Subject: Tricycle with a screen and camera on an arm

Hello,

Our group studies how an adult and a small child share attention while they move together. We need a child's pedal tricycle with an adjustable arm that holds a screen and a camera. The adult walks behind and sees on the screen what lies ahead. We need one, for our own experiments.

The rider weighs up to 32 kg, sits no higher than 420 mm and needs a back support. The child pedals and steers at walking pace, and must be able to slow down with the feet on the pedals. The handlebar must not slip in the fork below 15 N m, as ISO 8098 asks.

In the working position the middle of the screen should be at least 1,000 mm above the floor. We also want to swing it at least 600 mm out to either side. We move it by hand, with no powered joints, and it must stay where we let go. The arm must come off without tools. Standing empty, the tricycle must not tip over, however arm and handlebar are turned.

We already have the screen panel: a bare 10.1 inch LCD, 235 by 143 mm, 190 g. Later we will swap in other displays, 185 to 200 mm high and up to 9 mm thick at the edge, also without tools.

The computer stays on a bench. It sends the picture by HDMI and reads the camera by USB. Power comes from a wall socket, but nothing above 12 V may go up the arm. Trailing cables are acceptable, as sessions stay within a few metres, indoors and dry.

The tricycle has to pass a 500 mm gap between our benches and stand in a bay 1,000 mm long. One person carries it upstairs, so please stay below 9 kg.

Kind regards

The designer's answer:

## What the brief loads

- **Rider:** 32 kg, taken as 320 N anywhere on the seat. The hard case for the drive is a child standing on one pedal.
- **Arm:** the head (display, holder, camera) is estimated at 0.7 kg and the whole moving arm at 1.4 kg. Stretched level, its centre of mass lies about 0.58 m out: 1.4 × 9.81 × 0.58 = 8 N m at its foot.
- **Tipping:** a light tricycle with a long arm is top-heavy when empty. This conflicts with the 9 kg limit and the 500 mm gap.

## Main choices

| Question | Chosen | Alternative | Why it loses |
|---|---|---|---|
| Drive | Pedals fixed to the front wheel | Chain to the rear axle, with freewheel | Needs a separate brake; here holding back the pedals slows the wheel |
| Arm's foot | Clamp on the seat's rear edge | Post on the handlebar | The screen would swing with every turn of the bar |
| Balance | Extension springs | Counterweight | The shoulder's 4.3 N m alone needs 2.9 kg at 150 mm, high up |
| Head angle | Two parallelograms | Single bars | The screen would tip with every change of height |

The wheelbase is 550 mm and the rear track 380 mm. The axle ends make the width 452 mm, which leaves 24 mm each side in the gap for a child's steering.

## A frame around one bent tube

The backbone is 28 × 1.2 mm tube from the head tube to the rear axle. I check it as if it carried the rider alone. With 320 N at the seat's nose screw, the moment is 320 × 321 × 229 / 550 = 43 N m. Less its screw holes, the section has about 438 mm³, so the stress is 98 MPa against 235.

An 18 mm stay, bent to a U, carries the rear of the seat to the axle. The 10 mm axle overhangs the stay by 35 mm. Even with all 320 N on one wheel it sees 320 × 35 / 98 = 114 MPa, against 355.

The backrest is a 14 mm hoop. Its feet are tied by a cross tube lying on the backbone, and the arm rises inside it.

## Front wheel on a one-piece crank

Axle, cranks and pedal spindles are one bent 10 mm rod, so no crank joint can work loose. The pedal's middle is 56 mm outside the bearing. Standing on it gives 18 N m of bending and 320 × 60 mm = 19 N m of torsion, together about 250 MPa. That calls for S355.

Nothing with a close, long bore passes the bends. The hub flanges are therefore deeply chamfered. The bearing hangers have a 20 mm eye, and the plain bearing goes in afterwards in two halves. The fork's tips stand on the upper halves.

At 60 turns a minute the 300 mm wheel makes 0.94 m/s, a walking pace. Rolling the 40 kg total at a drag of 3% takes 12 N, or 1.8 N m at the wheel: 30 N on a pedal.

The steerer is slit, and a 4 mm collar with an M6 bolt squeezes it onto the stem. Its grip is estimated at 20 N m.

## An arm that stays put

Each link has two square tubes, 10 × 0.6 mm, with their pivots 340 mm apart, and two outside springs.

| Axis | Needs | Has |
|---|---|---|
| Shoulder, level | About 4.3 N m: 1.2 kg at 340 mm plus the link | 2 × 46 N × 51 mm = 4.7 N m from springs |
| Elbow, level | About 3 N m | 2 × 64 N × 26 mm = 3.3 N m from springs |
| Either link, other angles | Up to 1.5 N m unbalanced (estimate) | 4 pivots × 2 faces × 0.27 × 280 N × 5 mm = 3 N m of friction |
| Tilt | 0.7 kg at 90 mm = 0.6 N m | 2 faces × 0.27 × 560 N × 5 mm = 1.5 N m of friction |

Phenolic washers rub on bare steel plates. A disc spring under each nut keeps the force up as the faces wear.

The arm's 12 mm pin drops 31 mm into a socket on the clamp. A hand-turned screw in the pin's groove retains and brakes it. The clamp grips the seat together with a folded channel welded to the rear stay, so the thin pan doesn't take the 8 N m alone.

## A head that takes other displays

The panel lies on foam in a 260 × 170 × 10 mm case of cut sheets, with its driver board behind. A holder hooks round the lower edge and a sprung jaw round the upper one. The jaw opens 50 mm, of which its lips need 7 to pass the edge, so it takes displays 170 to about 210 mm high. It squeezes this one with 12 N. The hooks leave 10.8 mm for the edge.

A ball joint trims the angle. In the working position the camera looks ahead, about 3 degrees above level.

## Pieces and processes for a single tricycle

| Pieces | Material | Process |
|---|---|---|
| Backbone, stay, hoop, fork, stem, handlebar | S235 tube | Bent, drilled where needed, welded |
| Crank; rear axle | S355 rod | Bent; cut; both drilled |
| Seat pan, mudguard | S235 sheet | Cut blank pressed over a punch, edge brushed round |
| Rims | DC01 sheet | Spun |
| Hubs, flanges, crown race, ballast | S235 | Turned |
| Arm plates, seat bracket | DC01; bracket S235 | Laser cut, folded where needed |
| Link bars | S235 square tube | Sawn, drilled in one jig |
| Clamp frame | S355 | Laser cut, folded |
| Clamp head, hangers; tilt socket | 6061-T6 | Milled; sawn and drilled |
| Bushes | Acetal | Turned; bearing blocks milled |
| Holder, jaw, pedals, grips, knobs | PA12 | Printed from powder |
| Display case | ABS, acrylic | Cut from sheet |

Printing suits a single set: the holder's spring rooms and pockets need no tool. Only the seat and mudguard need a punch.

Bought parts include the tyres (300 × 18 and 230 × 20 mm), camera module, adapter, sockets, plugs and standard fasteners. The tyres set the rims.

## Cables

On the floor a wheel could crush a mains cord and bare the mains beside the child, so the adapter plugs into the wall socket and only its 12 V lead, 5 m long, comes to the tricycle. Two ties, on the right stay and the rear axle, lead it inboard, away from the wheel. The stretched arm needs about 1.4 m above the ties and has 1.7 m. The spare 12 V lead lies loose under the seat. HDMI hangs free, and the camera's lead is clipped to the upper link. With cables plugged in, the swivel is used a quarter turn each way.

## Building and servicing it

1. Weld and paint the frame with its ballast, then fit the rear wheels with washers and split pins.
2. Weld the crown race to the fork, braze the steerer onto it, weld in the mudguard, and fit fork, collar and handlebar.
3. Weld the front wheel on its crank, thread on the hangers, add the bearing halves, push the hangers onto the fork's tips and bolt them.
4. Clamp on the arm's foot and drop in the arm. Fit the head and plug in the cables.

Pivot nuts are set a third of a turn past finger-tight, or two thirds at the elbow's top pivot, which has a disc spring on each side. They are reset if a link starts to sink.

## Check against the brief

| Target | Verdict |
|---|---|
| Rider 32 kg | To be tested: backbone, axle and crank hold a steady load by calculation, and the seat pan is estimated to yield at 600 N; stay, fork and the crank's fatigue, as its load returns with every turn, must still be calculated |
| Seat up to 420 mm, with back support | Height met: 366 mm, 376 at its rear edge and about 385 at the tip of its nose. Back support **missed** with the arm fitted: it stands ahead of the hoop's middle, so the child leans on its joints. A back panel must be fixed to the hoop ahead of the arm and tested; it costs seat length, and its height has to be worked out so that the lower link can still lean forward over it |
| Slowing with the pedals | Met: fixed drive |
| Handlebar holds 15 N m | To be tested; estimate 20 |
| Screen's middle at least 1,000 mm high | Met: about 1,160 mm |
| Swing of 600 mm to either side | Met: about 690 mm to the ball joint, with the lower link leaning out over the hoop and the screen down at about 750 mm |
| Stays where left, no powered joints | To be tested: links and tilt hold by calculation; swivel and ball are drawn tight by hand |
| Arm off without tools | Met: one hand-turned screw, plugs pulled by hand |
| Displays 185 to 200 mm high, 9 mm thick | Met in size: 170 to about 210 mm, and 10.8 mm. Their weight is open and must be asked of the group: more ballast would have to share the last 0.4 kg below 9 kg with the back panel |
| At most 12 V up the arm | Met for the leads; the driver board is to make up to 18 V for the panel inside the head |
| Picture by HDMI, camera by USB | Camera met: a bought USB module with a lead of its own. Picture not shown: its lead and socket are drawn, but the driver board is still bare. Its circuit must be designed and tried with the panel |
| Sessions within a few metres | Not shown: the 12 V lead leaves at most 5 − 1.7 = 3.3 m from the ties to the wall socket, and the HDMI and USB leads have no length yet. The group must say how far it rides, and the three lengths must be set to suit |
| 500 mm gap | Met: 452 mm |
| 1,000 mm bay | Met: about 890 mm in the working position, with the front wheel straight |
| Below 9 kg | To be weighed: piece by piece about 8.6 kg with the ballast, which leaves 0.4 kg for the back panel |
| Never tips when empty | To be tested: by calculation the centre of mass stays 22 mm inside the wheels, and about 10 at worst with the leads on and the bar turned; a later display over 0.1 kg heavier than this one needs more ballast |

Without ballast, an arm stretched out to the left would bring the centre of mass about 4 mm outside the wheels and tip the empty tricycle unaided. A steel bar of 1.0 kg, 45 mm thick and 80 mm long, is therefore welded along the front of the rear axle. It sits right of the backbone, because the arm stands left of it. Without the arm the tricycle weighs 7.2 kg, and its centre of mass lies 113 mm inside the line from the front wheel to the left one; the stretched arm's 1.4 kg lie 447 mm outside. With the front wheel straight, that leaves (7.2 × 113 − 1.4 × 447) / 8.6 = 22 mm, as much on the right, and about 17 with the leads hanging on the arm.

Turning the bar, however far, moves the front wheel's foot at most 17 mm aside and costs up to 7 mm, so the steering needs no stops. All this has to be tried with the leads on, the arm at full reach and the bar turned all round. The sum holds for this display. The outstretched head lies about 690 mm outside the wheels, so 8.6 × 10 / 690 = 0.12 kg more there uses up the last 10 mm. Weigh each later display against this one with its case and driver board; one that is over 0.1 kg heavier needs more ballast first. A push of 1 to 3 N on the fully outstretched head still tips it, so keep the head over the wheels when nobody is seated.

The rake makes up for a front axle that stands up to 150 × sin 8° = 21 mm ahead of the steering axis. Fork legs that ran forward by 7 degrees would hold it 46 mm ahead; the trail would be about 25 mm negative, and the wheel would swing round. The legs therefore run back from the crown by 3 degrees, and their tips sweep forward again. This holds the axle 10 mm ahead, for a trail of (21 − 10) / cos 8° = 11 mm. The child should steer with both hands, at walking pace only.

## Open points

The model that follows doesn't have these changes yet, and they hold up the release:

- back support
- circuit of the driver board
- lengths of the leads

design.py (build123d, millimetres) builds the pieces and their assembly, and ends with product, the parts list, where each made piece names the folder of its shop programs. Its other words: bodies: what moves as one, the first standing still; joins: how the copies of a body hold; joints: a tree, each at 0 in the pose drawn; after: joints that move first; holds_by: the pair that keeps a setting, or hand, or load; loops: pins that close a linkage; rolls: how it runs on the floor; springs: their two ends; cables: drawn only; order: each copy with the way it comes from, and how far; show: about six seconds of the product at work; along: threaded on before the wire is fixed; carries: the load of its use; yearly: how many are made in a year; spec: the ratings, loads, sizes and flows of such a product; turn: leaves its place by turning; drives: what moves each axis; tools: tool points with their payload. Part 1 of 4:

FILE: design.py
"""A child's steel tricycle that carries a spring-balanced boom arm with a display and a camera.

x runs forward, y to the rider's left, z up; the origin lies on the floor under the rear axle.
"""

from math import acos, asin, atan2, cos, degrees, hypot, pi, radians, sin, sqrt, tan

from build123d import *


# ---------------------------------------------------------------- layout
WHEELBASE, TRACK = 550, 380
FRONT_R, REAR_R = 150, 115
RAKE = 8
FORK_LEAN, FORK_OFFSET = -3, 21  # the legs run back from the crown, and their tips sweep forward
STEER, CRANK_ANGLE = 25, 5
PEDAL_ANGLES = (22, 95)
SPOKE_PHASES = {"front": 42, "right": 50, "left": 27}

# ---------------------------------------------------------------- wheels
FRONT_TYRE_D, REAR_TYRE_D, TYRE_SHOULDER = 18, 20, 1
TREAD_COUNT, TREAD_W, TREAD_DEPTH, TREAD_ANGLE = 56, 4, 1.2, 42
RIM_T, RIM_LIP_ANGLE = 0.76, 10
WELL_R, WELL_DROP = 4, 10  # the well under the tyre takes the spoke ends
SPOKES, SPOKE_D, SPOKE_HOLE = 12, 3.8, 4
SPOKE_ROOT = (12, 22.5)  # radius and offset at which a spoke ends inside its flange
FLANGE_D, FLANGE_T, FLANGE_Y = 33, 8, 22
FLANGE_BORE, FLANGE_CHAMFER = 10.4, 2
HUB_L, HUB_BARREL_D, HUB_BORE = 2 * FLANGE_Y + FLANGE_T, 16, 13
AXLE_D, AXLE_L = 10, 452
WHEEL_BUSH_L, WHEEL_BUSH_RIM_D, WHEEL_BUSH_RIM_T = 14, 20, 1.5
BUSH_PLAY, BUSH_PRESS = 0.3, 0.09  # pressing a bush in takes 0.1 of its play
WHEEL_PLAY, STEER_PLAY = 0.5, 0.2  # each side of a hub; and under the collar, where it is set
HUB_WASHER_D, HUB_WASHER_HOLE, HUB_WASHER_T = 26, 10.4, 1.52
SPACER_D, SPACER_BORE = 14, 10.4
SPLIT_PIN_HOLE = 2.5
BALLAST_D, BALLAST_L, BALLAST_Y = 45, 80, 16  # 1 kg along the front of the axle, right of the backbone

# ---------------------------------------------------------------- frame
HEAD_TUBE_D, HEAD_TUBE_WALL, HEAD_TUBE_L = 60, 1.2, 84
HEAD_BOTTOM = 213  # along the steering axis, on which the crown lies at FORK_TOP
CAP_D, CAP_BORE, CAP_H, CAP_FLOOR = 64, 60.3, 12, 3
STEER_BUSH_D, STEER_BUSH_L, STEER_BUSH_RIM_D, STEER_BUSH_RIM_T = 30, 10, 36, 2
BACKBONE_D, BACKBONE_WALL, BACKBONE_BEND = 28, 1.2, 100
BACKBONE_HOLE = 25.4 * 71 / 64  # the next stock drill over the tube
TUBE_CAP_T = 1.52  # discs close the open ends of backbone and hoop
SLEEVE_D, SLEEVE_WALL = 8, 1.2  # a sleeve keeps each M5 screw from crushing the tube that it crosses
BACKBONE_SLOPE, BACKBONE_KNEE_X, BACKBONE_TAIL = 9, 236, 16
BACKBONE_LEVEL, BACKBONE_START = 250.2, 23  # where it meets the steering axis, and how far from it the tube starts
STAY_D, STAY_WALL, STAY_BEND = 18, 1, 36
STAY_TOP_X, STAY_TOP_Y, STAY_FOOT_Y = 104, 74, 154
STAY_KNEE, STAY_TAIL, STAY_FLAT = 48, 14, 28
SEAT_T, SEAT_EDGE_R, SEAT_SKIRT_Z = 1.21, 11, 350
SEAT_REAR_X, SEAT_NOSE_X, SEAT_HALF = 37, 331, 104
SEAT_FRONT_X, SEAT_WAIST_X = 238, 294
SEAT_PLAN_R = (84, 32, 60)  # rear corner, front corner, waist
SEAT_Z, CANTLE_Z, CANTLE_X, DISH_X, DISH_R = 366, 376, 92, 150, 120
NOSE_BOLT_X = 321
HOOP_D, HOOP_WALL, HOOP_BEND = 14, 1, 50
HOOP_FOOT_X, HOOP_KNEE, HOOP_SLOPE, HOOP_SIDE = 201, (180, 148, 457), 23, 56
HOOP_ANKLE_Z, HOOP_FOOT_BEND = 374, 30
CROSS_D, CROSS_WALL, NOTCH_PLAY = 12, 1, 0.2  # a tube under the seat ties the hoop's feet to each other and to the backbone
HOOP_STAY_D, HOOP_STAY_X, HOOP_STAY_BEND, HOOP_STAY_FLAT = 6, 21, 9, 8  # it runs on through the seat's skirt to the rear stay
BRACKET_T, BRACKET_W, BRACKET_H, BRACKET_R = 2.28, 38, 19, 6  # a channel under the seat takes the arm's moment to the rear stay
BRACKET_FROM, BRACKET_TO, BRACKET_TONGUE_R = -6, 26, 10.3  # from the swivel axis

# ---------------------------------------------------------------- fork, up its legs from the front axle; handlebar, up the steering axis
FORK_W, FORK_T, FORK_WALL, FORK_EDGE_R = 26, 10, 1.2, 4
FORK_HALF, FORK_TOP, FORK_CROWN_R = 40, 207, 30
FORK_KNEE_Z, FORK_KNEE_R, FORK_SHORT = 76, 78, 14
RACE_D, RACE_T, RACE_CHEEK, RACE_SLOT = 36, 4, 5, 26.2  # two cheeks straddle the fork's crown
RACE_SPIGOT_D, RACE_SPIGOT_L, RACE_BORE = 22.1, 20, 17  # the steerer is brazed onto it
STEERER_D, STEERER_WALL, STEERER_TOP = 25, 1.5, 336
STEM_SEAT_D, STEM_SEAT_L = 22.2, 70  # the steerer is reamed for the stem, and at its foot for the race
SLIT_W, SLIT_L = 2.381, 34
HANGER_W, HANGER_L, HANGER_EDGE_R, HANGER_EYE, HANGER_BOLT = 38, 63, 3, 20, 30
HANGER_T, HANGER_SIDE_H, HANGER_CHANNEL, HANGER_LEAD = 2, 8, 26.4, 1  # the channel takes the bush and the fork's tip
CRANK_D, CRANK_THROW, CRANK_Y, CRANK_END_Y, CRANK_BEND = 10, 60, 61, 118, 12
CRANK_BUSH_D, CRANK_BUSH_CHAMFER, CRANK_PLAY = 26.2, 0.5, 0.2
PRINT_PLAY = 0.5
PEDAL_L, PEDAL_W, PEDAL_T, PEDAL_R, PEDAL_WALL, PEDAL_BOSS = 46, 58, 19, 14, 4, 16
PEDAL_PLUG_D, PEDAL_PLUG_T = 16.3, 1.2
PEDAL_CAP_D, PEDAL_CAP_T, PEDAL_TAP, PEDAL_DRILL = 14, 1.9, 13, 16
GUARD_T, GUARD_R, GUARD_CENTRE_X = 0.91, 188, 51
TRIM_R = 0.3  # the trimmed edges of rims, mudguard and seat are brushed round instead of hemmed
GUARD_W, GUARD_FROM, GUARD_TO, GUARD_TIP_R = 44, 70, 180, 36
GUARD_CROWN_R, GUARD_FLANK_R, GUARD_CREASE_Y, GUARD_CREASE_R = 16, 24, 12.5, 3
WEB_T, WEB_X, WEB_GAP = 1.52, -7, 0.08  # a web in the crown's arch holds the mudguard over its whole width
COLLAR_T, COLLAR_H, COLLAR_GAP, COLLAR_BOLT, COLLAR_EAR_R = 4, 25, 4, 25, 9
STEM_D, STEM_WALL, STEM_BEND, STEM_BOTTOM, STEM_KNEE = 22, 1.2, 66, 271, 424
BAR_D, BAR_WALL, BAR_BEND = 20, 1, 40
BAR_X, BAR_Z, BAR_MIDDLE = 69, 519, 33
BAR_KNEE, BAR_END = (78, 106, 563), (7, 196, 580)
GRIP_L, GRIP_D, GRIP_WAIST_D, GRIP_END_D, GRIP_FLOOR = 78, 27, 23.5, 28, 5
GRIP_END_L, GRIP_END_R, GRIP_RIM_L, GRIP_BELLY_R = 15, 7, 7, 150

# ---------------------------------------------------------------- clamp
ARM_X, ARM_Y = 59, 29
PACKING_L, PACKING_T, PACKING_SHIFT = 46, 2, 10  # it spares the seat's paint
CLAMP_T, CLAMP_W, CLAMP_R, CLAMP_OPEN = 7.94, 30, 15, 62
CLAMP_BACK, CLAMP_TOP_REACH, CLAMP_FOOT_REACH = 36, 34, 14  # from the swivel axis
BLOCK_L, BLOCK_W, BLOCK_H, BLOCK_R, BLOCK_CHAMFER, BLOCK_SHIFT, BLOCK_SCREW = 88, 40, 10, 6, 1.5, -2, 18
BLOCK_SKIRT, BLOCK_CHANNEL = 6, 30.3  # the block straddles the top jaw
BOSS_D, BOSS_H = 22, 23
SOCKET_D = 12.1
LOCK_H = 14  # the lock screw above the block
PAD_D, PAD_T, PAD_SOCKET, PAD_BORE = 20, 10, 7.5, 6.2
PAD_WIRE, PAD_GROOVE_D, PAD_GROOVE_W, PAD_GROOVE_Z = 0.8, 7.8, 0.9, 3.5  # a snap ring keeps the pad on the screw's point
CLAMP_SCREW_D, CLAMP_SCREW_L, CLAMP_THREAD = 8, 93, 68
POINT_D, POINT_L, POINT_GROOVE_D, POINT_GROOVE_W = 6, 8.5, 5.2, 2.5
HANDLE_D, HANDLE_L, HANDLE_FLUTES = 28, 64, 6
HANDLE_GRIP, HANDLE_PIN_D, HANDLE_PIN_L = 24, 3, 24

# ---------------------------------------------------------------- arm, as (x, z) in its own plane
LINK_L, LINK_BAR, LINK_WALL, LINK_END = 340, 10, 0.6, 6
LOWER_LEAN, UPPER_LEAN, TILT_ANGLE = 27, 4, 25
PIVOT_HOLE, PLATE_HOLE, PLATE_T, PLATE_R = 4.1, 4.3, 1.52, 7.5
DISC_D, DISC_T, DISC_CHAMFER = 14, 0.8, 0.3  # friction washers, glued to the bars; the plates are left bare where they rub
PRESSURE_D, PRESSURE_BORE, PRESSURE_T, PRESSURE_FREE, PRESSURE_H = 12, 4.2, 0.5, 0.85, 0.6  # disc springs, 280 N at their fitted height
SQUARE_HOLE, SQUARE_NECK_L = 4.2, 1.4  # keeps a knob's bolt from turning
PLUG_W, PLUG_L, PLUG_HEAD_W, PLUG_HEAD_T = 8.6, 14, 9.6, 1  # a plug fills each end of a bar under its screw
SHOULDER_REAR = Vector(57, 459)
LOWER_PAIR, ELBOW_STEP, UPPER_PAIR, WRIST_STEP = Vector(36, -17), Vector(6, 16), Vector(-18, 29), Vector(36, 2)
ANCHOR, ELBOW_CORNER = Vector(83, 499), Vector(4, 19)
PIN_D, PIN_HEAD_D, PIN_HEAD_L, PIN_L, PIN_GROOVE_D, PIN_GROOVE_W = 12, 18, 22, 31, 10.6, 5
SPRING_Y, SPRING_D = 13.5, 10
SHOULDER_WIRE, SHOULDER_COILS, SHOULDER_FREE, SHOULDER_TENSION = 1.2, 72, 103, 7  # 0.43 N/mm; free length inside the hooks, and the N that the closed coils are wound with
ELBOW_WIRE, ELBOW_COILS, ELBOW_FREE, ELBOW_TENSION = 1.4, 80, 128, 13  # 0.77 N/mm
SPOOL_D, SPOOL_L, SPOOL_GROOVE_D, HOOK_GROOVE_W = 8, 9, 5.6, 2
SPRING_PIN_D, SPRING_PIN_HOLE, SPRING_PIN_GROOVE_D, SPIGOT_D = 6, 6.1, 3.6, 4
KNOB_SPAN, KNOB_NECK_L, KNOB_HUB_D, KNOB_L, KNOB_WING_T = 36, 12, 13, 22, 4
KNOB_NUT_FLATS, KNOB_NUT_L = 7, 20
TILT_H, TILT_SIDE, TILT_TAIL, TILT_L, TILT_BORE, TILT_DEPTH, TILT_SCREW = 18, 10.5, 7, 44, 7.1, 22, 36
BALL_D, BALL_REACH, BALL_NECK_D, BALL_GROOVE_D = 16, 67, 7, 5.8
THUMB_D, THUMB_T, THUMB_NECK_D, THUMB_NECK_L, THUMB_FLUTES, THUMB_SCREW_L = 28, 6, 11, 8, 16, 20
LOCK_D, LOCK_T, LOCK_THREAD = 14, 8, 7.5
CENTRE_HOLE = 2  # in the ends of slender pins, for the tailstock

# ---------------------------------------------------------------- head: x along the display, y up it, z out of its back
HEAD_YAW, HEAD_PITCH, HEAD_ROLL = 5, 12, -5
BALL_AT = Vector(0, 8, 29)
CUP_D, CUP_PITCH, CUP_TOP, CUP_FOOT_D, CUP_FOOT_T = 20, 1, 26, 24, 2
DOWEL_D, DOWEL_L, DOWEL_X = 3, 10, 6.5  # keeps the cup from turning with its ring
RING_D, RING_FROM, RING_TO, RING_ROOF = 27, 18, 33, 29.5
DISPLAY_W, DISPLAY_H, DISPLAY_R = 260, 170, 2
BACK_T, FRAME_T, BEZEL_T = 2, 6, 2
PANEL_T, PANEL_ROOM, BED_T, BED_W = 3, 1.5, 4, 10  # the foam bed is squeezed by a quarter
HEAD_NOTCH = 7  # room in the frame for the heads of the posts' screws
PANEL_W, PANEL_H, SCREEN_W, SCREEN_H = 235, 143, 224, 127  # outline and window of a 10.1 inch panel
CORNER_X, CORNER_Y, CORNER_SPACER = 106, 78, 15
RIBBON_SLOT, RIBBON_X = (6, 36), -58
BOARD_W, BOARD_H, BOARD_T, BOARD_R, BOARD_X = 60, 118, 1.6, 2, -98
BOARD_HOLES, BOARD_LIFT, COVER_LIFT, COVER_T = (50, 108), 20, 12, 2
PORT_X, HDMI_Y, JACK_Y, LAMP_AT = -31, 29, -41, (-24, -14)
BACKLIGHT_Y = -22
JACK_LEGS, HDMI_LEGS, HDMI_LEG_Y = [(13.7, 0, 90), (7.7, 0, 90), (10.7, -4.7, 0)], [(4.6, 1.7), (10.5, 2.7)], 7.25  # from the sockets' mouths
HOLDER_W, HOLDER_T, HOLDER_TOP, HOLDER_WAIST, HOLDER_LEG_W = 64, 12, 40, -48, 36
HOLDER_WALL, POCKET_X, POCKET_W, POCKET_R, CUP_SEAT = 2.5, 23.5, 12, 3, 22  # holder and jaw are hollowed from the display's side
PRONG_W, PRONG_X, PRONG_T, PRONG_LIP, PRONG_LIP_T, PRONG_PLAY = 26, 24, 5, 7, 4, 0.8
RAMP_L, RAMP_H = 4, 2.5  # the lips draw in a display that stands proud
JAW_PAD_T, JAW_PAD_SQUEEZE, JAW_GAP, JAW_TRAVEL = 2, 0.04, 3, 50
GUIDE_X, GUIDE_L, GUIDE_GRIP, GUIDE_WALL, GUIDE_BORE = 11, 120, 8, 15, 8.6  # two guide rods run down the lower leg
GUIDE_D, GUIDE_THREAD, GUIDE_HEAD_D, GUIDE_HEAD_T, GUIDE_SLOT_W, GUIDE_SLOT_DEPTH = 4, 10, 8, 2, 1.191, 0.9  # the slot is a 3/64 inch cutter wide
JAW_SPRING_D, JAW_SPRING_WIRE, JAW_SPRING_COILS, JAW_SPRING_FREE = 7, 0.75, 45, 115  # the two squeeze the display with 12 N
CAMERA_AT, CAMERA_TILT = Vector(-37, 44, 21.5), 15  # the bar stands upright beside the holder, and looks ahead
CAMERA_W, CAMERA_L, CAMERA_H, CAMERA_R = 12, 56, 7, 3
LENS_D, LENS_Y, LENS_PROUD = 5, 14, 1
MODULE, LEAD_D = (7.5, 24, 3.5), 3.5  # the module lies behind the lens
FOOT_Y, FOOT_L, FOOT_T, FOOT_SUNK, FOOT_LEDGE, FOOT_SCREWS = 28, 19, 3, 2, 1.5, 10  # the cover's foot is let into the holder's side

# ---------------------------------------------------------------- supply
ADAPTER, ADAPTER_R = (44, 30, 60), 3  # it plugs into the wall socket
TIE_W, TIE_T, TIE_SQUEEZE = 3.6, 1.2, 0.02
CORD_D, STAY_TIE_ALONG, STAY_TIE_ANGLE, AXLE_TIE_Y = 4, 58, 225, -100  # two ties lead the 12 V lead inboard, away from the wheel
CLIP_BORE, CLIP_BASE, CLIP_W = 4, 1.5, 10  # for the camera's lead

UP = (Align.CENTER, Align.CENTER, Align.MIN)
DOWN = (Align.CENTER, Align.CENTER, Align.MAX)
SIDES = (-1, 1)
FLIP = Rot(180, 0, 0)


def polar(angle, length=1):
    return Vector(cos(radians(angle)), sin(radians(angle))) * length


def spot(place, *xyz):
    return (place * Pos(*xyz)).position


def way(place, *xyz):
    return (spot(place, *xyz) - place.position).normalized()


def along(origin, z_dir, x_dir=None):
    return Plane(origin, x_dir=x_dir, z_dir=z_dir).location


def across(place, side, y):
    """On the y axis of a place, y out to that side, with z pointing outward."""
    return place * Pos(0, side * y, 0) * Rot(-90 * side, 0, 0)


def mirrored(half):
    """The corners of a symmetric tube, from those of its left half."""
    return [Vector(p.X, -p.Y, p.Z) for p in reversed(half)] + list(half)


# ---------------------------------------------------------------- sizes that follow from the above
STEERING_LINE = Rot(0, -RAKE, 0)
WHEEL_LEAN = sin(radians(RAKE)) * sin(radians(STEER))
FRONT_AXLE_Z = FRONT_TYRE_D / 2 + (FRONT_R - FRONT_TYRE_D / 2) * sqrt(1 - WHEEL_LEAN**2)
CROWN_TILT = Rot(0, -FORK_LEAN, 0)
LEGS = Pos(0, 0, FORK_TOP) * CROWN_TILT * Pos(0, 0, -FORK_TOP)
STEERING = Pos(WHEELBASE - spot(STEERING_LINE * LEGS, FORK_OFFSET, 0, 0).X, 0, FRONT_AXLE_Z - spot(STEERING_LINE * Rot(0, 0, STEER) * LEGS, FORK_OFFSET, 0, 0).Z) * STEERING_LINE
STEERER = STEERING * Rot(0, 0, STEER)
FORK = STEERER * LEGS
FRONT_AXLE = FORK * Pos(FORK_OFFSET, 0, 0)
CRANK = FRONT_AXLE * Rot(0, CRANK_ANGLE, 0)
REAR_AXLE = Pos(0, 0, REAR_R)
HEAD_TOP = HEAD_BOTTOM + HEAD_TUBE_L + 2 * CAP_FLOOR
COLLAR_Z = HEAD_TOP + STEER_BUSH_RIM_T + STEER_PLAY

BACKBONE_ROOT = spot(STEERING, 0, 0, BACKBONE_LEVEL)
BACKBONE_WAY = Vector(-cos(radians(BACKBONE_SLOPE)), 0, -sin(radians(BACKBONE_SLOPE)))


def on_backbone(x):
    return BACKBONE_ROOT + BACKBONE_WAY * ((x - BACKBONE_ROOT.X) / BACKBONE_WAY.X)


BACKBONE_UP = Vector(BACKBONE_WAY.Z, 0, -BACKBONE_WAY.X)
BACKBONE_DOWN = (REAR_AXLE.position - on_backbone(BACKBONE_KNEE_X)).normalized()
BACKBONE_PATH = [BACKBONE_ROOT + BACKBONE_WAY * BACKBONE_START, on_backbone(BACKBONE_KNEE_X), REAR_AXLE.position + BACKBONE_DOWN * BACKBONE_TAIL], [BACKBONE_BEND]
NOSE_BOLT = along(on_backbone(NOSE_BOLT_X), BACKBONE_UP, -BACKBONE_WAY)
NOSE_SLEEVE_L = round(BACKBONE_D / 2 + sqrt((BACKBONE_D / 2 - BACKBONE_WALL) ** 2 - SLEEVE_D**2 / 4), 2)
NOSE_HALF = BACKBONE_D / 2 + SEAT_T + 0.5

DISH_SLOPE = atan2(CANTLE_Z - SEAT_Z, DISH_X - CANTLE_X)
STAY_TOP = Vector(STAY_TOP_X, 0, CANTLE_Z - (STAY_TOP_X - CANTLE_X) * tan(DISH_SLOPE) - (SEAT_T + STAY_D / 2) / cos(DISH_SLOPE))
STAY_UP = (STAY_TOP - REAR_AXLE.position).normalized()
STAY_FOOT = REAR_AXLE.position + Vector(0, STAY_FOOT_Y, 0)
STAY_PATH = mirrored([STAY_TOP + Vector(0, STAY_TOP_Y, 0), STAY_FOOT + STAY_UP * STAY_KNEE, STAY_FOOT - STAY_UP * STAY_TAIL]), [STAY_BEND] * 4

HOOP_WAY = Vector(-cos(radians(HOOP_SLOPE)), 0, sin(radians(HOOP_SLOPE)))
HOOP_R = HOOP_KNEE[1]
HOOP_CORNER = Vector(HOOP_KNEE) + HOOP_WAY * (HOOP_SIDE + HOOP_R)
BACKBONE_BEND_HALF = radians(BACKBONE_WAY.get_angle(BACKBONE_DOWN)) / 2
BACKBONE_BEND_CENTRE = on_backbone(BACKBONE_KNEE_X) - BACKBONE_WAY * BACKBONE_BEND * tan(BACKBONE_BEND_HALF) - BACKBONE_UP * BACKBONE_BEND
CROSS_Z = BACKBONE_BEND_CENTRE.Z + sqrt((BACKBONE_BEND + (BACKBONE_D + CROSS_D) / 2) ** 2 - (HOOP_FOOT_X - BACKBONE_BEND_CENTRE.X) ** 2)  # it lies on the backbone's bend
CROSS = across(Pos(HOOP_FOOT_X, 0, CROSS_Z), 1, 0)
HOOP_FOOT = Vector(HOOP_FOOT_X, SEAT_HALF + HOOP_D / 2, CROSS_Z - CROSS_D / 2)
CROSS_HALF = HOOP_FOOT.Y - 3
HOOP_PATH = mirrored([HOOP_CORNER, Vector(HOOP_KNEE), Vector(HOOP_FOOT.X, HOOP_FOOT.Y, HOOP_ANKLE_Z), HOOP_FOOT]), [HOOP_FOOT_BEND, HOOP_BEND, HOOP_R, HOOP_R, HOOP_BEND, HOOP_FOOT_BEND]
HOOP_BACK, HOOP_STAY_CORNER = Vector(HOOP_CORNER.X, 0, HOOP_CORNER.Z), Vector(HOOP_STAY_X, 0, STAY_TOP.Z - (STAY_D + HOOP_STAY_D) / 2)
HOOP_STAY_WAY = (HOOP_STAY_CORNER - HOOP_BACK).normalized()
HOOP_STAY_PATH = [HOOP_BACK + HOOP_STAY_WAY * HOOP_D / 2, HOOP_STAY_CORNER, Vector(STAY_TOP_X + HOOP_STAY_D, 0, HOOP_STAY_CORNER.Z)], [HOOP_STAY_BEND]
SKIRT_NOTCHES = [  # on the outside of the skirt, z pointing inward; and the diameter
    *[(across(Pos(HOOP_FOOT_X, 0, CROSS_Z), s, SEAT_HALF) * FLIP, CROSS_D + NOTCH_PLAY) for s in SIDES],
    (along((SEAT_REAR_X, 0, HOOP_STAY_CORNER.Z), (1, 0, 0)), HOOP_STAY_D + NOTCH_PLAY),
]
BRACKET = Pos(ARM_X, ARM_Y, CANTLE_Z - SEAT_T)

HUB_WASHER_OUT = TRACK / 2 + HUB_L / 2 + WHEEL_BUSH_RIM_T + WHEEL_PLAY
HUB_WASHER_IN = TRACK - HUB_WASHER_OUT - HUB_WASHER_T
SPACER_L = HUB_WASHER_IN - STAY_FOOT_Y - STAY_WALL
SPLIT_PIN_Y = HUB_WASHER_OUT + HUB_WASHER_T + SPLIT_PIN_HOLE / 2

LEG_WAY = Vector(-FORK_OFFSET, 0, FORK_KNEE_Z).normalized()  # from the axle up the fork's tip
FORK_PATH = (
    mirrored([Vector(0, FORK_HALF, FORK_TOP - FORK_T / 2), Vector(0, FORK_HALF, FORK_KNEE_Z), Vector(FORK_OFFSET, FORK_HALF, 0) + LEG_WAY * FORK_SHORT]),
    [FORK_KNEE_R, FORK_CROWN_R, FORK_CROWN_R, FORK_KNEE_R],
)
FORK_OUTSIDE = FORK_HALF + FORK_T / 2
CRANK_PATH = [Vector(s * CRANK_THROW * throw, s * y, 0) for s, throw, y in ((-1, 1, CRANK_END_Y), (-1, 1, CRANK_Y), (-1, 0, CRANK_Y), (1, 0, CRANK_Y), (1, 1, CRANK_Y), (1, 1, CRANK_END_Y))], [CRANK_BEND] * 4
CRANK_BUSH_L = FORK_OUTSIDE - FLANGE_Y - FLANGE_T / 2 - WHEEL_PLAY  # from the floor of the hanger's channel to the hub
STEERER_FOOT = FORK_TOP + RACE_T
PEDAL_PIN_Y = CRANK_Y + CRANK_BEND + SPLIT_PIN_HOLE / 2 + 0.25
PEDAL_WASHER_Y = PEDAL_PIN_Y + SPLIT_PIN_HOLE / 2
PEDAL_FROM = PEDAL_WASHER_Y + 2 + PRINT_PLAY
PEDAL_RECESS = CRANK_END_Y - PRINT_PLAY - PEDAL_FROM
GUARD_CENTRE_Z = FORK_TOP - FORK_T + FORK_EDGE_R - sqrt((GUARD_R + FORK_EDGE_R) ** 2 - (GUARD_CENTRE_X - FORK_W / 2 + FORK_EDGE_R) ** 2)  # it lies against the crown's front edge
BAR_CENTRE, STEM_CORNER = Vector(BAR_X, 0, BAR_Z), Vector(0, 0, STEM_KNEE)
STEM_WAY = (BAR_CENTRE - STEM_CORNER).normalized()
STEM_PATH = [Vector(0, 0, STEM_BOTTOM), STEM_CORNER, BAR_CENTRE - STEM_WAY * BAR_D / 4], [STEM_BEND]
BAR_PATH = mirrored([BAR_CENTRE + Vector(0, BAR_MIDDLE, 0), Vector(BAR_KNEE), Vector(BAR_END)]), [BAR_BEND] * 4

CLAMP = Pos(ARM_X, ARM_Y, CANTLE_Z + PACKING_T)
BLOCK = CLAMP * Pos(0, 0, CLAMP_T)
BOSS_TOP = BLOCK.position.Z + BLOCK_H + BOSS_H
PAD = BRACKET * Pos(0, 0, -BRACKET_T - PAD_T)
CLAMP_SCREW = PAD * Pos(0, 0, PAD_SOCKET - CLAMP_SCREW_L)
POINT_GROOVE_Z = CLAMP_SCREW_L - PAD_SOCKET + PAD_GROOVE_Z
ARM = Pos(0, ARM_Y, 0) * Rot(90, 0, 0)  # x forward, y up, z toward the rider's right
LOWER_WAY, UPPER_WAY = polar(90 + LOWER_LEAN), polar(90 + UPPER_LEAN)
SHOULDER = SHOULDER_REAR + LOWER_PAIR
KNEE_REAR, KNEE = SHOULDER_REAR + LOWER_WAY * LINK_L, SHOULDER + LOWER_WAY * LINK_L
ELBOW = KNEE + ELBOW_STEP
ELBOW_TOP = ELBOW + UPPER_PAIR
WRIST, WRIST_TOP = ELBOW + UPPER_WAY * LINK_L, ELBOW_TOP + UPPER_WAY * LINK_L
TILT_PIVOT = WRIST_TOP + WRIST_STEP
LOCKED_PIVOTS, KNOB_PIVOTS = [SHOULDER_REAR, KNEE_REAR, KNEE, WRIST_TOP, WRIST], [SHOULDER, ELBOW, TILT_PIVOT]
LOWER_PIN, UPPER_PIN = SHOULDER + LOWER_WAY * LINK_L / 2, ELBOW + UPPER_WAY * LINK_L / 2
PLATE_IN = LINK_BAR / 2 + DISC_T
PLATE_OUT = PLATE_IN + PLATE_T
SHOULDER_SPRING_L, ELBOW_SPRING_L = ((pin - anchor).length - (SPOOL_D + SPRING_PIN_D) / 2 for pin, anchor in ((LOWER_PIN, ANCHOR), (UPPER_PIN, ELBOW_TOP)))
SPRING_PIN_L = 2 * (PLATE_OUT + SPOOL_L)
PIN_GROOVE_Z = LOCK_H - BOSS_H
TILT = ARM * Pos(TILT_PIVOT) * Rot(0, 0, 180 - TILT_ANGLE)
BALL = spot(TILT, BALL_REACH, 0, 0)
HEAD = Pos(BALL) * Rot(0, 0, HEAD_YAW) * Rot(0, HEAD_PITCH, 0) * Rot(HEAD_ROLL, 0, 0) * Plane.YZ.location * Pos(-BALL_AT)
BOARD = HEAD * Pos(BOARD_X, 0, BOARD_LIFT)
DISPLAY_T = BACK_T + FRAME_T + BEZEL_T
JAW_FACE = DISPLAY_H / 2 + JAW_PAD_T - JAW_PAD_SQUEEZE
JAW_FROM = HOLDER_TOP + JAW_GAP
GUIDE_HEAD = JAW_FROM + GUIDE_GRIP - GUIDE_L
JAW_SPRING_L = HOLDER_TOP - GUIDE_WALL - GUIDE_HEAD
STAY_LEG = (STAY_PATH[0][2] - STAY_PATH[0][1]).normalized()
ON_STAY = along(STAY_PATH[0][1] + STAY_LEG * (STAY_TIE_ALONG - STAY_KNEE), STAY_LEG, Vector(STAY_UP.Z, 0, -STAY_UP.X))


# ---------------------------------------------------------------- shared features
def arcs(corners, radii):
    """Start, middle and end of the bend at each inner corner of a tube."""
    found = []
    for before, corner, after, radius in zip(corners, corners[1:], corners[2:], radii):
        a, b = (corner - before).normalized(), (after - corner).normalized()
        half = acos(a.dot(b)) / 2
        found.append((corner - a * radius * tan(half), corner + (b - a).normalized() * radius * (1 / cos(half) - 1), corner + b * radius * tan(half)))
    return found


def centre_line(corners, radii):
    with BuildLine() as line:
        last = corners[0]
        for start, middle, end in arcs(corners, radii):
            if (start - last).length > 0.01:
                Line(last, start)
            ThreePointArc(start, middle, end)
            last = end
        Line(last, corners[-1])
    return line.wire()


def bent_tube(corners, radii, d, wall=None):
    with BuildPart() as tube:
        with BuildSketch(Plane(corners[0], z_dir=corners[1] - corners[0])):
            Circle(d / 2)
            if wall:
                Circle(d / 2 - wall, mode=Mode.SUBTRACT)
        sweep(path=centre_line(corners, radii))
    return tube.part


def turned(*profile):
    """A round piece about z from the (radius, z) corners of its section."""
    with BuildPart() as piece:
        with BuildSketch(Plane.XZ):
            with BuildLine():
                Polyline(*profile, close=True)
            make_face()
        revolve(axis=Axis.Z)
    return piece.part


def rounded_outline(corners, radii):
    """A closed outline with a radius of its own at each corner; 0 leaves it sharp."""
    with BuildSketch() as outline:
        with BuildLine():
            Polyline(*corners, close=True)
        make_face()
        for corner, radius in zip(corners, radii):
            if radius:
                fillet(outline.vertices().sort_by_distance(corner)[0], radius)
    return outline.sketch


def ring(outside, inside, length):
    with BuildPart() as piece:
        with BuildSketch():
            Circle(outside / 2)
            Circle(inside / 2, mode=Mode.SUBTRACT)
        extrude(amount=length)
    return piece.part


# ---------------------------------------------------------------- wheels, about z
def rim_line(radius, tyre_d, skin):
    """Lip, seat, flank and well of half a rim as (radius, z), skin outside the face that the tyre lies on."""
    core, flank = radius - tyre_d / 2, degrees(asin((tyre_d / 2 - WELL_R) / WELL_DROP))
    seat = [Vector(core, 0) + polar(90 + a, tyre_d / 2 + skin) for a in (RIM_LIP_ANGLE, (RIM_LIP_ANGLE + flank) / 2, flank)]
    return seat + [Vector(core - WELL_DROP, 0) + polar(a, WELL_R + skin) for a in (90 + flank, 180)]


def spoke_line(radius, tyre_d, side):
    """Root and tip of the spoke that lies toward +x and starts in the flange on that side."""
    return Vector(SPOKE_ROOT[0], 0, side * SPOKE_ROOT[1]), Vector(radius - tyre_d / 2 - WELL_DROP - WELL_R + 1, 0, 0)


def spoke_places(radius, tyre_d):
    """At each spoke's root, z along the spoke; they go to the two flanges in turn."""
    lines = [spoke_line(radius, tyre_d, SIDES[k % 2]) for k in range(SPOKES)]
    return [Rot(0, 0, k * 360 / SPOKES) * along(root, tip - root, (0, 1, 0)) for k, (root, tip) in enumerate(lines)]


def spoke_length(radius, tyre_d):
    root, tip = spoke_line(radius, tyre_d, 1)
    return round((tip - root).length, 1)


def rim(radius, tyre_d):
    with BuildPart() as piece:
        with BuildSketch(Plane.XZ):
            with BuildLine():
                lips = []
                for skin in (0, RIM_T):
                    upper = rim_line(radius, tyre_d, skin)
                    lower = [Vector(p.X, -p.Y) for p in upper]
                    for half in (upper, lower):
                        ThreePointArc(*half[:3])
                        Line(*half[2:4])
                    ThreePointArc(upper[3], upper[4], lower[3])
                    lips.append((upper[0], lower[0]))
                for lip in zip(*lips):
                    Line(*lip)
            make_face()
            fillet(vertices().sort_by(Axis.X)[-4:], TRIM_R)
        revolve(axis=Axis.Z)
        with Locations(*[place * Pos(0, 0, spoke_length(radius, tyre_d)) for place in spoke_places(radius, tyre_d)]):
            Cylinder(SPOKE_HOLE / 2, 8, mode=Mode.SUBTRACT)
    return piece.part


def make_front_rim():
    return rim(FRONT_R, FRONT_TYRE_D)


def make_rear_rim():
    return rim(REAR_R, REAR_TYRE_D)


def spoke(radius, tyre_d):
    with BuildPart() as piece:
        Cylinder(SPOKE_D / 2, spoke_length(radius, tyre_d), align=UP)
    return piece.part


def make_front_spoke():
    return spoke(FRONT_R, FRONT_TYRE_D)


def make_rear_spoke():
    return spoke(REAR_R, REAR_TYRE_D)


def tyre(radius, d):
    """A solid ring: round where it lies in the rim, with a flatter crown between two shoulders."""
    core, shoulder_r = Vector(radius - d / 2, 0), d / 2 - TYRE_SHOULDER
    sides = [core + Vector(0, s * d / 2) for s in SIDES]
    with BuildPart() as piece:
        with BuildSketch(Plane.XZ):
            with BuildLine():
                ThreePointArc(sides[0], core - Vector(d / 2, 0), sides[1])
                Polyline(sides[0], sides[0] + Vector(d / 2, 0), sides[1] + Vector(d / 2, 0), sides[1])
            make_face()
            fillet(vertices().group_by(Axis.X)[-1], shoulder_r)
        revolve(axis=Axis.Z)
    return piece.part


def make_front_tyre():
    return tyre(FRONT_R, FRONT_TYRE_D)


def make_rear_tyre():
    shoulder = Pos(REAR_R - REAR_TYRE_D / 2, 0, 0)
    notches = [Rot(0, 0, (k + 0.5) * 360 / TREAD_COUNT) * shoulder * Rot(0, 90 - s * TREAD_ANGLE, 0) * Pos(0, 0, REAR_TYRE_D / 2 - TREAD_DEPTH) for k in range(TREAD_COUNT) for s in SIDES]
    with BuildPart() as piece:
        add(tyre(REAR_R, REAR_TYRE_D))
        with Locations(*notches):
            Box(0.7 * REAR_TYRE_D, TREAD_W, 2 * TREAD_DEPTH, align=UP, mode=Mode.SUBTRACT)
    return piece.part


def make_rear_hub():
    with BuildPart() as hub:
        Cylinder(HUB_BARREL_D / 2, HUB_L)
        with Locations(*[(0, 0, s * FLANGE_Y) for s in SIDES]):
            Cylinder(FLANGE_D / 2, FLANGE_T)
        Hole(HUB_BORE / 2)
        chamfer(hub.edges().filter_by(GeomType.CIRCLE).filter_by(lambda e: abs(e.arc_center.Z) > FLANGE_Y), 0.5)
        with Locations(*spoke_places(REAR_R, REAR_TYRE_D)):
            Cylinder(SPOKE_HOLE / 2, FLANGE_D / 2, align=UP, mode=Mode.SUBTRACT)
    return hub.part


def flange_spokes():
    return [Pos(0, 0, -FLANGE_Y) * place for place in spoke_places(FRONT_R, FRONT_TYRE_D)[1::2]]


def make_front_flange():
    """Its bore is chamfered deeply, so that it passes the bends of the crank."""
    bore, half, c = FLANGE_BORE / 2, FLANGE_T / 2, FLANGE_CHAMFER
    with BuildPart() as flange:
        add(turned((bore + c, -half), (FLANGE_D / 2, -half), (FLANGE_D / 2, half), (bore + c, half), (bore, half - c), (bore, c - half)))
        with Locations(*flange_spokes()):
            Cylinder(SPOKE_HOLE / 2, FLANGE_D / 2, align=UP, mode=Mode.SUBTRACT)
    return flange.part


def bush_profile(bore, outside, length, rim_d, rim_t):
    return [(bore / 2, -length), (outside / 2 - 0.3, -length), (outside / 2, 0.8 - length), (outside / 2, 0), (rim_d / 2, 0), (rim_d / 2, rim_t), (bore / 2 + 0.4, rim_t), (bore / 2, rim_t - 0.4)]


WHEEL_BUSH = bush_profile(AXLE_D + BUSH_PLAY, HUB_BORE + BUSH_PRESS, WHEEL_BUSH_L, WHEEL_BUSH_RIM_D, WHEEL_BUSH_RIM_T)
STEERING_BUSH = bush_profile(STEERER_D + BUSH_PLAY + 0.1, STEER_BUSH_D + BUSH_PRESS, STEER_BUSH_L, STEER_BUSH_RIM_D, STEER_BUSH_RIM_T)


def make_wheel_bush():
    return turned(*WHEEL_BUSH)


def make_hub_washer():
    return ring(HUB_WASHER_D, HUB_WASHER_HOLE, HUB_WASHER_T)


def make_axle_spacer():
    return ring(SPACER_D, SPACER_BORE, SPACER_L)


def make_ballast():
    """A length of round bar, welded along the rear axle."""
    with BuildPart() as bar:
        Cylinder(BALLAST_D / 2, BALLAST_L, align=UP)
        chamfer(bar.edges().filter_by(GeomType.CIRCLE), 1)
    return bar.part


def make_rear_axle():
    with BuildPart() as axle:
        Cylinder(AXLE_D / 2, AXLE_L, rotation=(90, 0, 0))
        chamfer(axle.edges().filter_by(GeomType.CIRCLE), 0.8)
        with Locations(*[(0, s * SPLIT_PIN_Y, 0) for s in SIDES]):
            Hole(SPLIT_PIN_HOLE / 2)
    return axle.part


# ---------------------------------------------------------------- frame
def make_backbone():
    with BuildPart() as tube:
        add(bent_tube(*BACKBONE_PATH, BACKBONE_D, BACKBONE_WALL))
        with Locations(across(REAR_AXLE, 1, 0)):
            Cylinder(AXLE_D / 2 + 0.1, 2 * BACKBONE_D, mode=Mode.SUBTRACT)
        with Locations(NOSE_BOLT):
            Cylinder(5.5 / 2, 2 * BACKBONE_D, mode=Mode.SUBTRACT)
            Cylinder(SLEEVE_D / 2 + 0.1, BACKBONE_D, align=UP, mode=Mode.SUBTRACT)
    return tube.part


HEAD_TUBE_HOLE = along((0, 0, BACKBONE_LEVEL - HEAD_BOTTOM - CAP_FLOOR), way(STEERING_LINE.inverse(), BACKBONE_WAY))


def make_head_tube():
    with BuildPart() as tube:
        add(ring(HEAD_TUBE_D, HEAD_TUBE_D - 2 * HEAD_TUBE_WALL, HEAD_TUBE_L))
        with Locations(HEAD_TUBE_HOLE):
            Cylinder(BACKBONE_HOLE / 2, HEAD_TUBE_D, align=UP, mode=Mode.SUBTRACT)
    return tube.part


def disc(d, thickness):
    with BuildPart() as piece:
        Cylinder(d / 2, thickness, align=UP)
    return piece.part


def make_tail_cap():
    return disc(BACKBONE_D, TUBE_CAP_T)


def make_hoop_cap():
    return disc(HOOP_D, TUBE_CAP_T)


def make_nose_sleeve():
    return ring(SLEEVE_D, SLEEVE_D - 2 * SLEEVE_WALL, NOSE_SLEEVE_L)


def make_head_cap():
    with BuildPart() as cap:
        Cylinder(CAP_D / 2, CAP_H, align=UP)
        chamfer(cap.edges().sort_by(Axis.Z)[0], 1)
        with Locations((0, 0, CAP_FLOOR)):
            Cylinder(CAP_BORE / 2, CAP_H, align=UP, mode=Mode.SUBTRACT)
        Hole(STEER_BUSH_D / 2)
    return cap.part


def make_steering_bush():
    return turned(*STEERING_BUSH)


def make_rear_stay():
    """One U of tube, its ends pressed flat for the axle."""
    corners, radii = STAY_PATH
    blend, width = 1.2 * STAY_D, pi * (STAY_D - STAY_WALL) / 2 + STAY_WALL
    ends = [Plane(corners[k], x_dir=(STAY_UP.Z, 0, -STAY_UP.X), z_dir=STAY_UP) for k in (0, -1)]
    with BuildPart() as stay:
        add(bent_tube([ends[0].offset(STAY_FLAT + blend).origin, *corners[1:-1], ends[1].offset(STAY_FLAT + blend).origin], radii, STAY_D, STAY_WALL))
        for end in ends:
            with BuildSketch(end):
                Rectangle(width, 2 * STAY_WALL)
            extrude(amount=STAY_FLAT)
            with BuildSketch(end.offset(STAY_FLAT)):
                Rectangle(width, 2 * STAY_WALL)
            with BuildSketch(end.offset(STAY_FLAT + blend)):
                Circle(STAY_D / 2)
            loft()
        with Locations(across(REAR_AXLE, 1, 0)):
            Cylinder(AXLE_D / 2 + 0.1, TRACK, mode=Mode.SUBTRACT)
    return stay.part


def seat_form(skin, bottom, front):
    """The solid under the seat's top face, skin inside it, from z = bottom up and forward to x = front."""
    flare = atan2(SEAT_HALF - NOSE_HALF, SEAT_WAIST_X - SEAT_FRONT_X)
    back = skin * tan(flare / 2)
    half = [(SEAT_REAR_X + skin, SEAT_HALF - skin), (SEAT_FRONT_X - back, SEAT_HALF - skin), (SEAT_WAIST_X - back, NOSE_HALF - skin), (front + 30, NOSE_HALF - skin)]
    radii = [SEAT_PLAN_R[0] - skin, SEAT_PLAN_R[1] - skin, SEAT_PLAN_R[2] + skin, 0]
    nose = on_backbone(front + 40) + BACKBONE_UP * (BACKBONE_D / 2 + SEAT_T - skin)
    rise_x = nose.X - (nose.Z - SEAT_Z + skin) / tan(radians(BACKBONE_SLOPE))
    back = skin * tan(DISH_SLOPE / 2)
    side = [(0, bottom), (0, CANTLE_Z - skin), (CANTLE_X - back, CANTLE_Z - skin), (DISH_X - back, SEAT_Z - skin), (rise_x, SEAT_Z - skin), (nose.X, nose.Z), (nose.X, bottom)]
    with BuildPart() as form:
        with BuildSketch(Plane.XY.offset(bottom)):
            add(rounded_outline(half + [(x, -y) for x, y in reversed(half)], radii + radii[::-1]))
        extrude(amount=100)
        with BuildSketch(Plane.XZ):
            add(rounded_outline(side, [0, 0, DISH_R / 2 - skin, DISH_R + skin, DISH_R + skin, 0, 0]))
        extrude(amount=2 * SEAT_HALF, both=True, mode=Mode.INTERSECT)
        top = [f for f in form.faces() if f.normal_at().Z > 0.5]
        walls = [f for f in form.faces() if abs(f.normal_at().Z) < 0.1 and f.normal_at().X < 0.99]
        fillet([e for f in top for e in f.edges() if any(e in w.edges() for w in walls)], SEAT_EDGE_R - skin)
        split(bisect_by=Plane.YZ.offset(front), keep=Keep.BOTTOM)
    return form.part


def make_seat_pan():
    with BuildPart() as pan:
        add(seat_form(0, SEAT_SKIRT_Z, SEAT_NOSE_X))
        add(seat_form(SEAT_T, SEAT_SKIRT_Z - 5, SEAT_NOSE_X + 5), mode=Mode.SUBTRACT)
        cut = [pan.faces().sort_by(Axis.Z)[0], pan.faces().sort_by(Axis.X)[-1]]
        fillet([e for face in cut for e in face.edges() if e.length > 2 * SEAT_T], TRIM_R)
        with Locations(NOSE_BOLT):
            Cylinder(5.5 / 2, BACKBONE_D, align=UP, mode=Mode.SUBTRACT)
        for place, d in SKIRT_NOTCHES:
            with Locations(place):
                Cylinder(d / 2, 4 * SEAT_T, mode=Mode.SUBTRACT)
    return pan.part


def bracket_web():
    with BuildSketch() as web:
        with Locations((BRACKET_FROM, 0)):
            Rectangle(BRACKET_TO - BRACKET_FROM, BRACKET_W - 4 * BRACKET_T, align=(Align.MIN, Align.CENTER))
        Circle(BRACKET_TONGUE_R)
    return web.sketch


def bracket_side():
    """A flange below its bend, as (x, z); it reaches forward under the seat's dish and is coped to the rear stay."""
    stay = STAY_TOP - BRACKET.position
    with BuildSketch() as side:
        add(rounded_outline([(BRACKET_FROM, -2 * BRACKET_T), (BRACKET_FROM, -BRACKET_H), (stay.X, -BRACKET_H), (stay.X, -2 * BRACKET_T)], [0, BRACKET_R, 0, 0]))
        with Locations((stay.X, stay.Z)):
            Circle(STAY_D / 2 + 0.05, mode=Mode.SUBTRACT)
    return side.sketch

def make_seat_bracket():
    """z = 0 is the seat's underside, and the origin lies on the swivel axis."""
    web, side = bracket_web(), bracket_side()
    with BuildPart() as bracket:
        with BuildSketch(Plane.YZ.offset(BRACKET_FROM)):
            RectangleRounded(BRACKET_W, 4 * BRACKET_H, 2 * BRACKET_T, align=(Align.CENTER, Align.MAX))
            with Locations((0, -BRACKET_T)):
                RectangleRounded(BRACKET_W - 2 * BRACKET_T, 4 * BRACKET_H, BRACKET_T, align=(Align.CENTER, Align.MAX), mode=Mode.SUBTRACT)
            Rectangle(BRACKET_W, 4 * BRACKET_T, mode=Mode.INTERSECT)
        extrude(amount=BRACKET_TO - BRACKET_FROM)
        extrude(web, amount=BRACKET_T, dir=(0, 0, -1))
        for s in SIDES:
            extrude(Plane.XZ.offset(s * BRACKET_W / 2) * side, amount=BRACKET_T, dir=(0, s, 0))
    return bracket.part


def make_cross_tube():
    """Both ends are coped to the hoop's feet."""
    with BuildPart() as tube:
        Cylinder(CROSS_D / 2, 2 * CROSS_HALF)
        Hole(CROSS_D / 2 - CROSS_WALL)
        with Locations(*[(0, 0, s * HOOP_FOOT.Y) for s in SIDES]):
            Cylinder(HOOP_D / 2, 2 * CROSS_D, rotation=(90, 0, 0), mode=Mode.SUBTRACT)
    return tube.part


def make_hoop():
    return bent_tube(*HOOP_PATH, HOOP_D, HOOP_WALL)


def make_hoop_stay():
    """Its top is hammered flat, and flares into the hoop."""
    (top, *corners), radii = HOOP_STAY_PATH
    end, blend, flat = Plane(top, x_dir=(0, 1, 0), z_dir=HOOP_STAY_WAY), 1.2 * HOOP_STAY_D, (0.4 * HOOP_STAY_D, 1.96 * HOOP_STAY_D)
    with BuildPart() as stay:
        add(bent_tube([end.offset(HOOP_STAY_FLAT + blend).origin, *corners], radii, HOOP_STAY_D))
        with BuildSketch(end):
            Rectangle(*flat)
        extrude(amount=HOOP_STAY_FLAT)
        with BuildSketch(end.offset(HOOP_STAY_FLAT)):
            Rectangle(*flat)
        with BuildSketch(end.offset(HOOP_STAY_FLAT + blend)):
            Circle(HOOP_STAY_D / 2)
        loft()
    return stay.part


# ---------------------------------------------------------------- fork, crank and handlebar
HANGER_BOLT_AT = Vector(FORK_OFFSET, 0, 0) + LEG_WAY * HANGER_BOLT


def make_fork():
    corners, radii = FORK_PATH
    with BuildPart() as fork:
        with BuildSketch(Plane(corners[0], x_dir=(0, 1, 0), z_dir=LEG_WAY)):
            RectangleRounded(FORK_T, FORK_W, FORK_EDGE_R)
            RectangleRounded(FORK_T - 2 * FORK_WALL, FORK_W - 2 * FORK_WALL, FORK_EDGE_R - FORK_WALL, mode=Mode.SUBTRACT)
        sweep(path=centre_line(corners, radii))
        with Locations(across(Pos(HANGER_BOLT_AT), 1, 0)):
            Hole(5.5 / 2)
        with Locations(*[across(Pos(HANGER_BOLT_AT), s, FORK_HALF) for s in SIDES]):
            Cylinder(SLEEVE_D / 2 + 0.1, FORK_T, align=UP, mode=Mode.SUBTRACT)
    return fork.part


def make_hanger_sleeve():
    return ring(SLEEVE_D, SLEEVE_D - 2 * SLEEVE_WALL, FORK_T - FORK_WALL)


def make_crown_race():
    """z = 0 lies on the crown. Two cheeks straddle the crown and take the welds, clear of the thrust face; the spigot centres the steerer."""
    with BuildPart() as race:
        with Locations((0, 0, RACE_T)):
            Cylinder(RACE_D / 2, RACE_T + RACE_CHEEK, align=DOWN)
            Cylinder(RACE_SPIGOT_D / 2, RACE_SPIGOT_L, align=UP)
        chamfer(race.edges().sort_by(Axis.Z)[-1], 0.8)
        with Locations((0, 0, RACE_T + RACE_SPIGOT_L)):
            Hole(RACE_BORE / 2, RACE_SPIGOT_L)
        with Locations(CROWN_TILT):
            Box(RACE_SLOT, 2 * RACE_D, 2 * RACE_CHEEK, align=DOWN, mode=Mode.SUBTRACT)
    return race.part


def make_steerer():
    length = STEERER_TOP - STEERER_FOOT
    with BuildPart() as tube:
        add(ring(STEERER_D, STEERER_D - 2 * STEERER_WALL, length))
        with Locations((0, 0, length)):
            Hole(STEM_SEAT_D / 2, STEM_SEAT_L)
        with Locations(FLIP):
            Hole(STEM_SEAT_D / 2, RACE_SPIGOT_L + 2)
        with BuildSketch(Plane.YZ):
            with Locations((0, length)):
                SlotOverall(2 * SLIT_L, SLIT_W, rotation=90)
        extrude(amount=-STEERER_D, mode=Mode.SUBTRACT)
    return tube.part


def guard_radius(y):
    """The radius of the mudguard's top face, y to the side of its middle."""
    def sag(r, run):
        return r - sqrt(r**2 - run**2)

    return GUARD_R - sag(GUARD_CROWN_R, min(abs(y), GUARD_CREASE_Y)) - max(sag(GUARD_FLANK_R, y) - sag(GUARD_FLANK_R, GUARD_CREASE_Y), 0)


def guard_section(skin):
    """What lies under the mudguard's top face, skin inside it: a raised crown between two flanks."""
    crown, flank = Vector(0, GUARD_R - GUARD_CROWN_R), Vector(0, guard_radius(GUARD_FLANK_R))
    reach, apart = GUARD_CROWN_R + GUARD_CREASE_R, (crown - flank).length
    rise = degrees(asin(((GUARD_FLANK_R + GUARD_CREASE_R) ** 2 - reach**2 - apart**2) / (2 * reach * apart)))  # from the crown's centre to the crease's
    with BuildSketch() as section:
        with BuildLine():
            top = CenterArc(crown, GUARD_CROWN_R - skin, rise, 90 - rise)
            crease = TangentArc(top @ 0, flank + (crown + polar(rise, reach) - flank).normalized() * (GUARD_FLANK_R - skin), tangent=-(top % 0))
            side = TangentArc(crease @ 1, flank + Vector(GUARD_FLANK_R - skin, 0), tangent=crease % 1)
            Polyline(side @ 1, flank, top @ 1)
        make_face()
        mirror(about=Plane.YZ)
    return section.sketch


def make_mudguard():
    half_sweep, edge = (GUARD_TO - GUARD_FROM) / 2, guard_radius(GUARD_W / 2)
    with BuildPart() as guard:
        with BuildSketch(Plane.YZ.rotated((0, -half_sweep, 0))):
            add(guard_section(0))
            add(guard_section(GUARD_T), mode=Mode.SUBTRACT)
        revolve(axis=Axis.Y, revolution_arc=2 * half_sweep)
        with BuildSketch(Plane.XZ) as trim:  # the sides are trimmed to an arc, and both ends to a tongue
            with BuildLine():
                arc = CenterArc((0, 0), edge, 90 - half_sweep, 2 * half_sweep)
                Polyline(arc @ 0, (arc @ 0) * 2, (arc @ 1) * 2, arc @ 1)
            make_face()
            fillet(trim.vertices().group_by(Axis.Y)[0], GUARD_TIP_R)
        extrude(amount=GUARD_W, both=True, mode=Mode.INTERSECT)
        cut = guard.faces().filter_by(GeomType.CYLINDER).edges()
        fillet([e for e in guard.faces().filter_by(GeomType.TORUS).edges() if e in cut], TRIM_R)
    return guard.part


def make_guard_web():
    """It fills the crown's arch down to the mudguard; x runs across the fork, y up it from the axle."""
    half = [0, GUARD_CREASE_Y, (GUARD_CREASE_Y + GUARD_W / 2) / 2, GUARD_W / 2]
    left = [Vector(y, GUARD_CENTRE_Z + sqrt(guard_radius(y) ** 2 - (GUARD_CENTRE_X - WEB_X) ** 2) + WEB_GAP) for y in half]
    right = [Vector(-p.X, p.Y) for p in left]
    with BuildPart() as web:
        with BuildSketch():
            with BuildLine():
                ThreePointArc(left[1], left[0], right[1])
                for flank in (left, right):
                    ThreePointArc(*flank[1:])
                Polyline(left[-1], (GUARD_W / 2, FORK_TOP), (-GUARD_W / 2, FORK_TOP), right[-1])
            make_face()
            with Locations((0, FORK_TOP - FORK_T)):
                RectangleRounded(2 * FORK_HALF - FORK_T, FORK_TOP, FORK_CROWN_R - FORK_T / 2, align=(Align.CENTER, Align.MAX), mode=Mode.INTERSECT)
        extrude(amount=WEB_T)
    return web.part


def round_ended(width, length):
    """An outline along x, round about the origin at one end and square at the other."""
    with BuildSketch() as outline:
        Circle(width / 2)
        Rectangle(length, width, align=(Align.MIN, Align.CENTER))
    return outline.sketch


def make_bearing_hanger():
    """A cup over the fork's tip, whose sides run on round the eye: x runs up the leg from the axle, z outward from the leg's face.

    Its eye is twice as wide as the crank, and is threaded over the bare bends; the bush goes in afterwards, down the channel.
    """
    outside, channel = round_ended(HANGER_W, HANGER_L), round_ended(HANGER_CHANNEL, HANGER_L)
    with BuildPart() as hanger:
        with BuildSketch(Plane.XY.offset(-HANGER_SIDE_H)):
            add(outside)
        extrude(amount=HANGER_SIDE_H + HANGER_T)
        fillet(hanger.faces().sort_by(Axis.Z)[-1].edges().sort_by(Axis.X)[:-1], HANGER_EDGE_R)
        with BuildSketch():
            add(channel)
            with Locations((HANGER_L, 0)):  # the lead-in at its mouth
                Trapezoid(HANGER_CHANNEL + 2 * HANGER_LEAD, HANGER_LEAD, 45, rotation=90, align=(Align.CENTER, Align.MIN))
        extrude(amount=-HANGER_SIDE_H, mode=Mode.SUBTRACT)
        Hole(HANGER_EYE / 2)
        with Locations((HANGER_BOLT, 0, 0)):
            Hole(5.5 / 2)
    return hanger.part


def make_crank_bush():
    """The lower half of the crank's bearing. It slides down the channel onto the crank, and is rolled round under it."""
    with BuildPart() as half:
        Cylinder(CRANK_BUSH_D / 2, CRANK_BUSH_L, align=DOWN)
        chamfer(half.edges().sort_by(Axis.Z)[-1], CRANK_BUSH_CHAMFER)
        Hole((CRANK_D + CRANK_PLAY) / 2)
        split(bisect_by=Plane.YZ, keep=Keep.BOTTOM)
    return half.part


def make_bearing_block():
    """The upper half. The fork's tip stands on it, and its square back keeps both halves from turning."""
    with BuildPart() as block:
        Box(FORK_SHORT, CRANK_BUSH_D, CRANK_BUSH_L, align=(Align.MIN, Align.CENTER, Align.MAX))
        Hole((CRANK_D + CRANK_PLAY) / 2)
    return block.part


def make_crank():
    with BuildPart() as crank:
        add(bent_tube(*CRANK_PATH, CRANK_D))
        chamfer([f.outer_wire().edges()[0] for f in crank.faces().filter_by(GeomType.PLANE)], 0.5)
        with Locations(*[(s * CRANK_THROW, s * PEDAL_PIN_Y, 0) for s in SIDES]):
            Hole(SPLIT_PIN_HOLE / 2)
        with Locations(*[across(Pos(s * CRANK_THROW, 0, 0), s, CRANK_END_Y) for s in SIDES]):
            CounterBoreHole(4.2 / 2, 5 / 2, PEDAL_TAP, PEDAL_DRILL)
    return crank.part
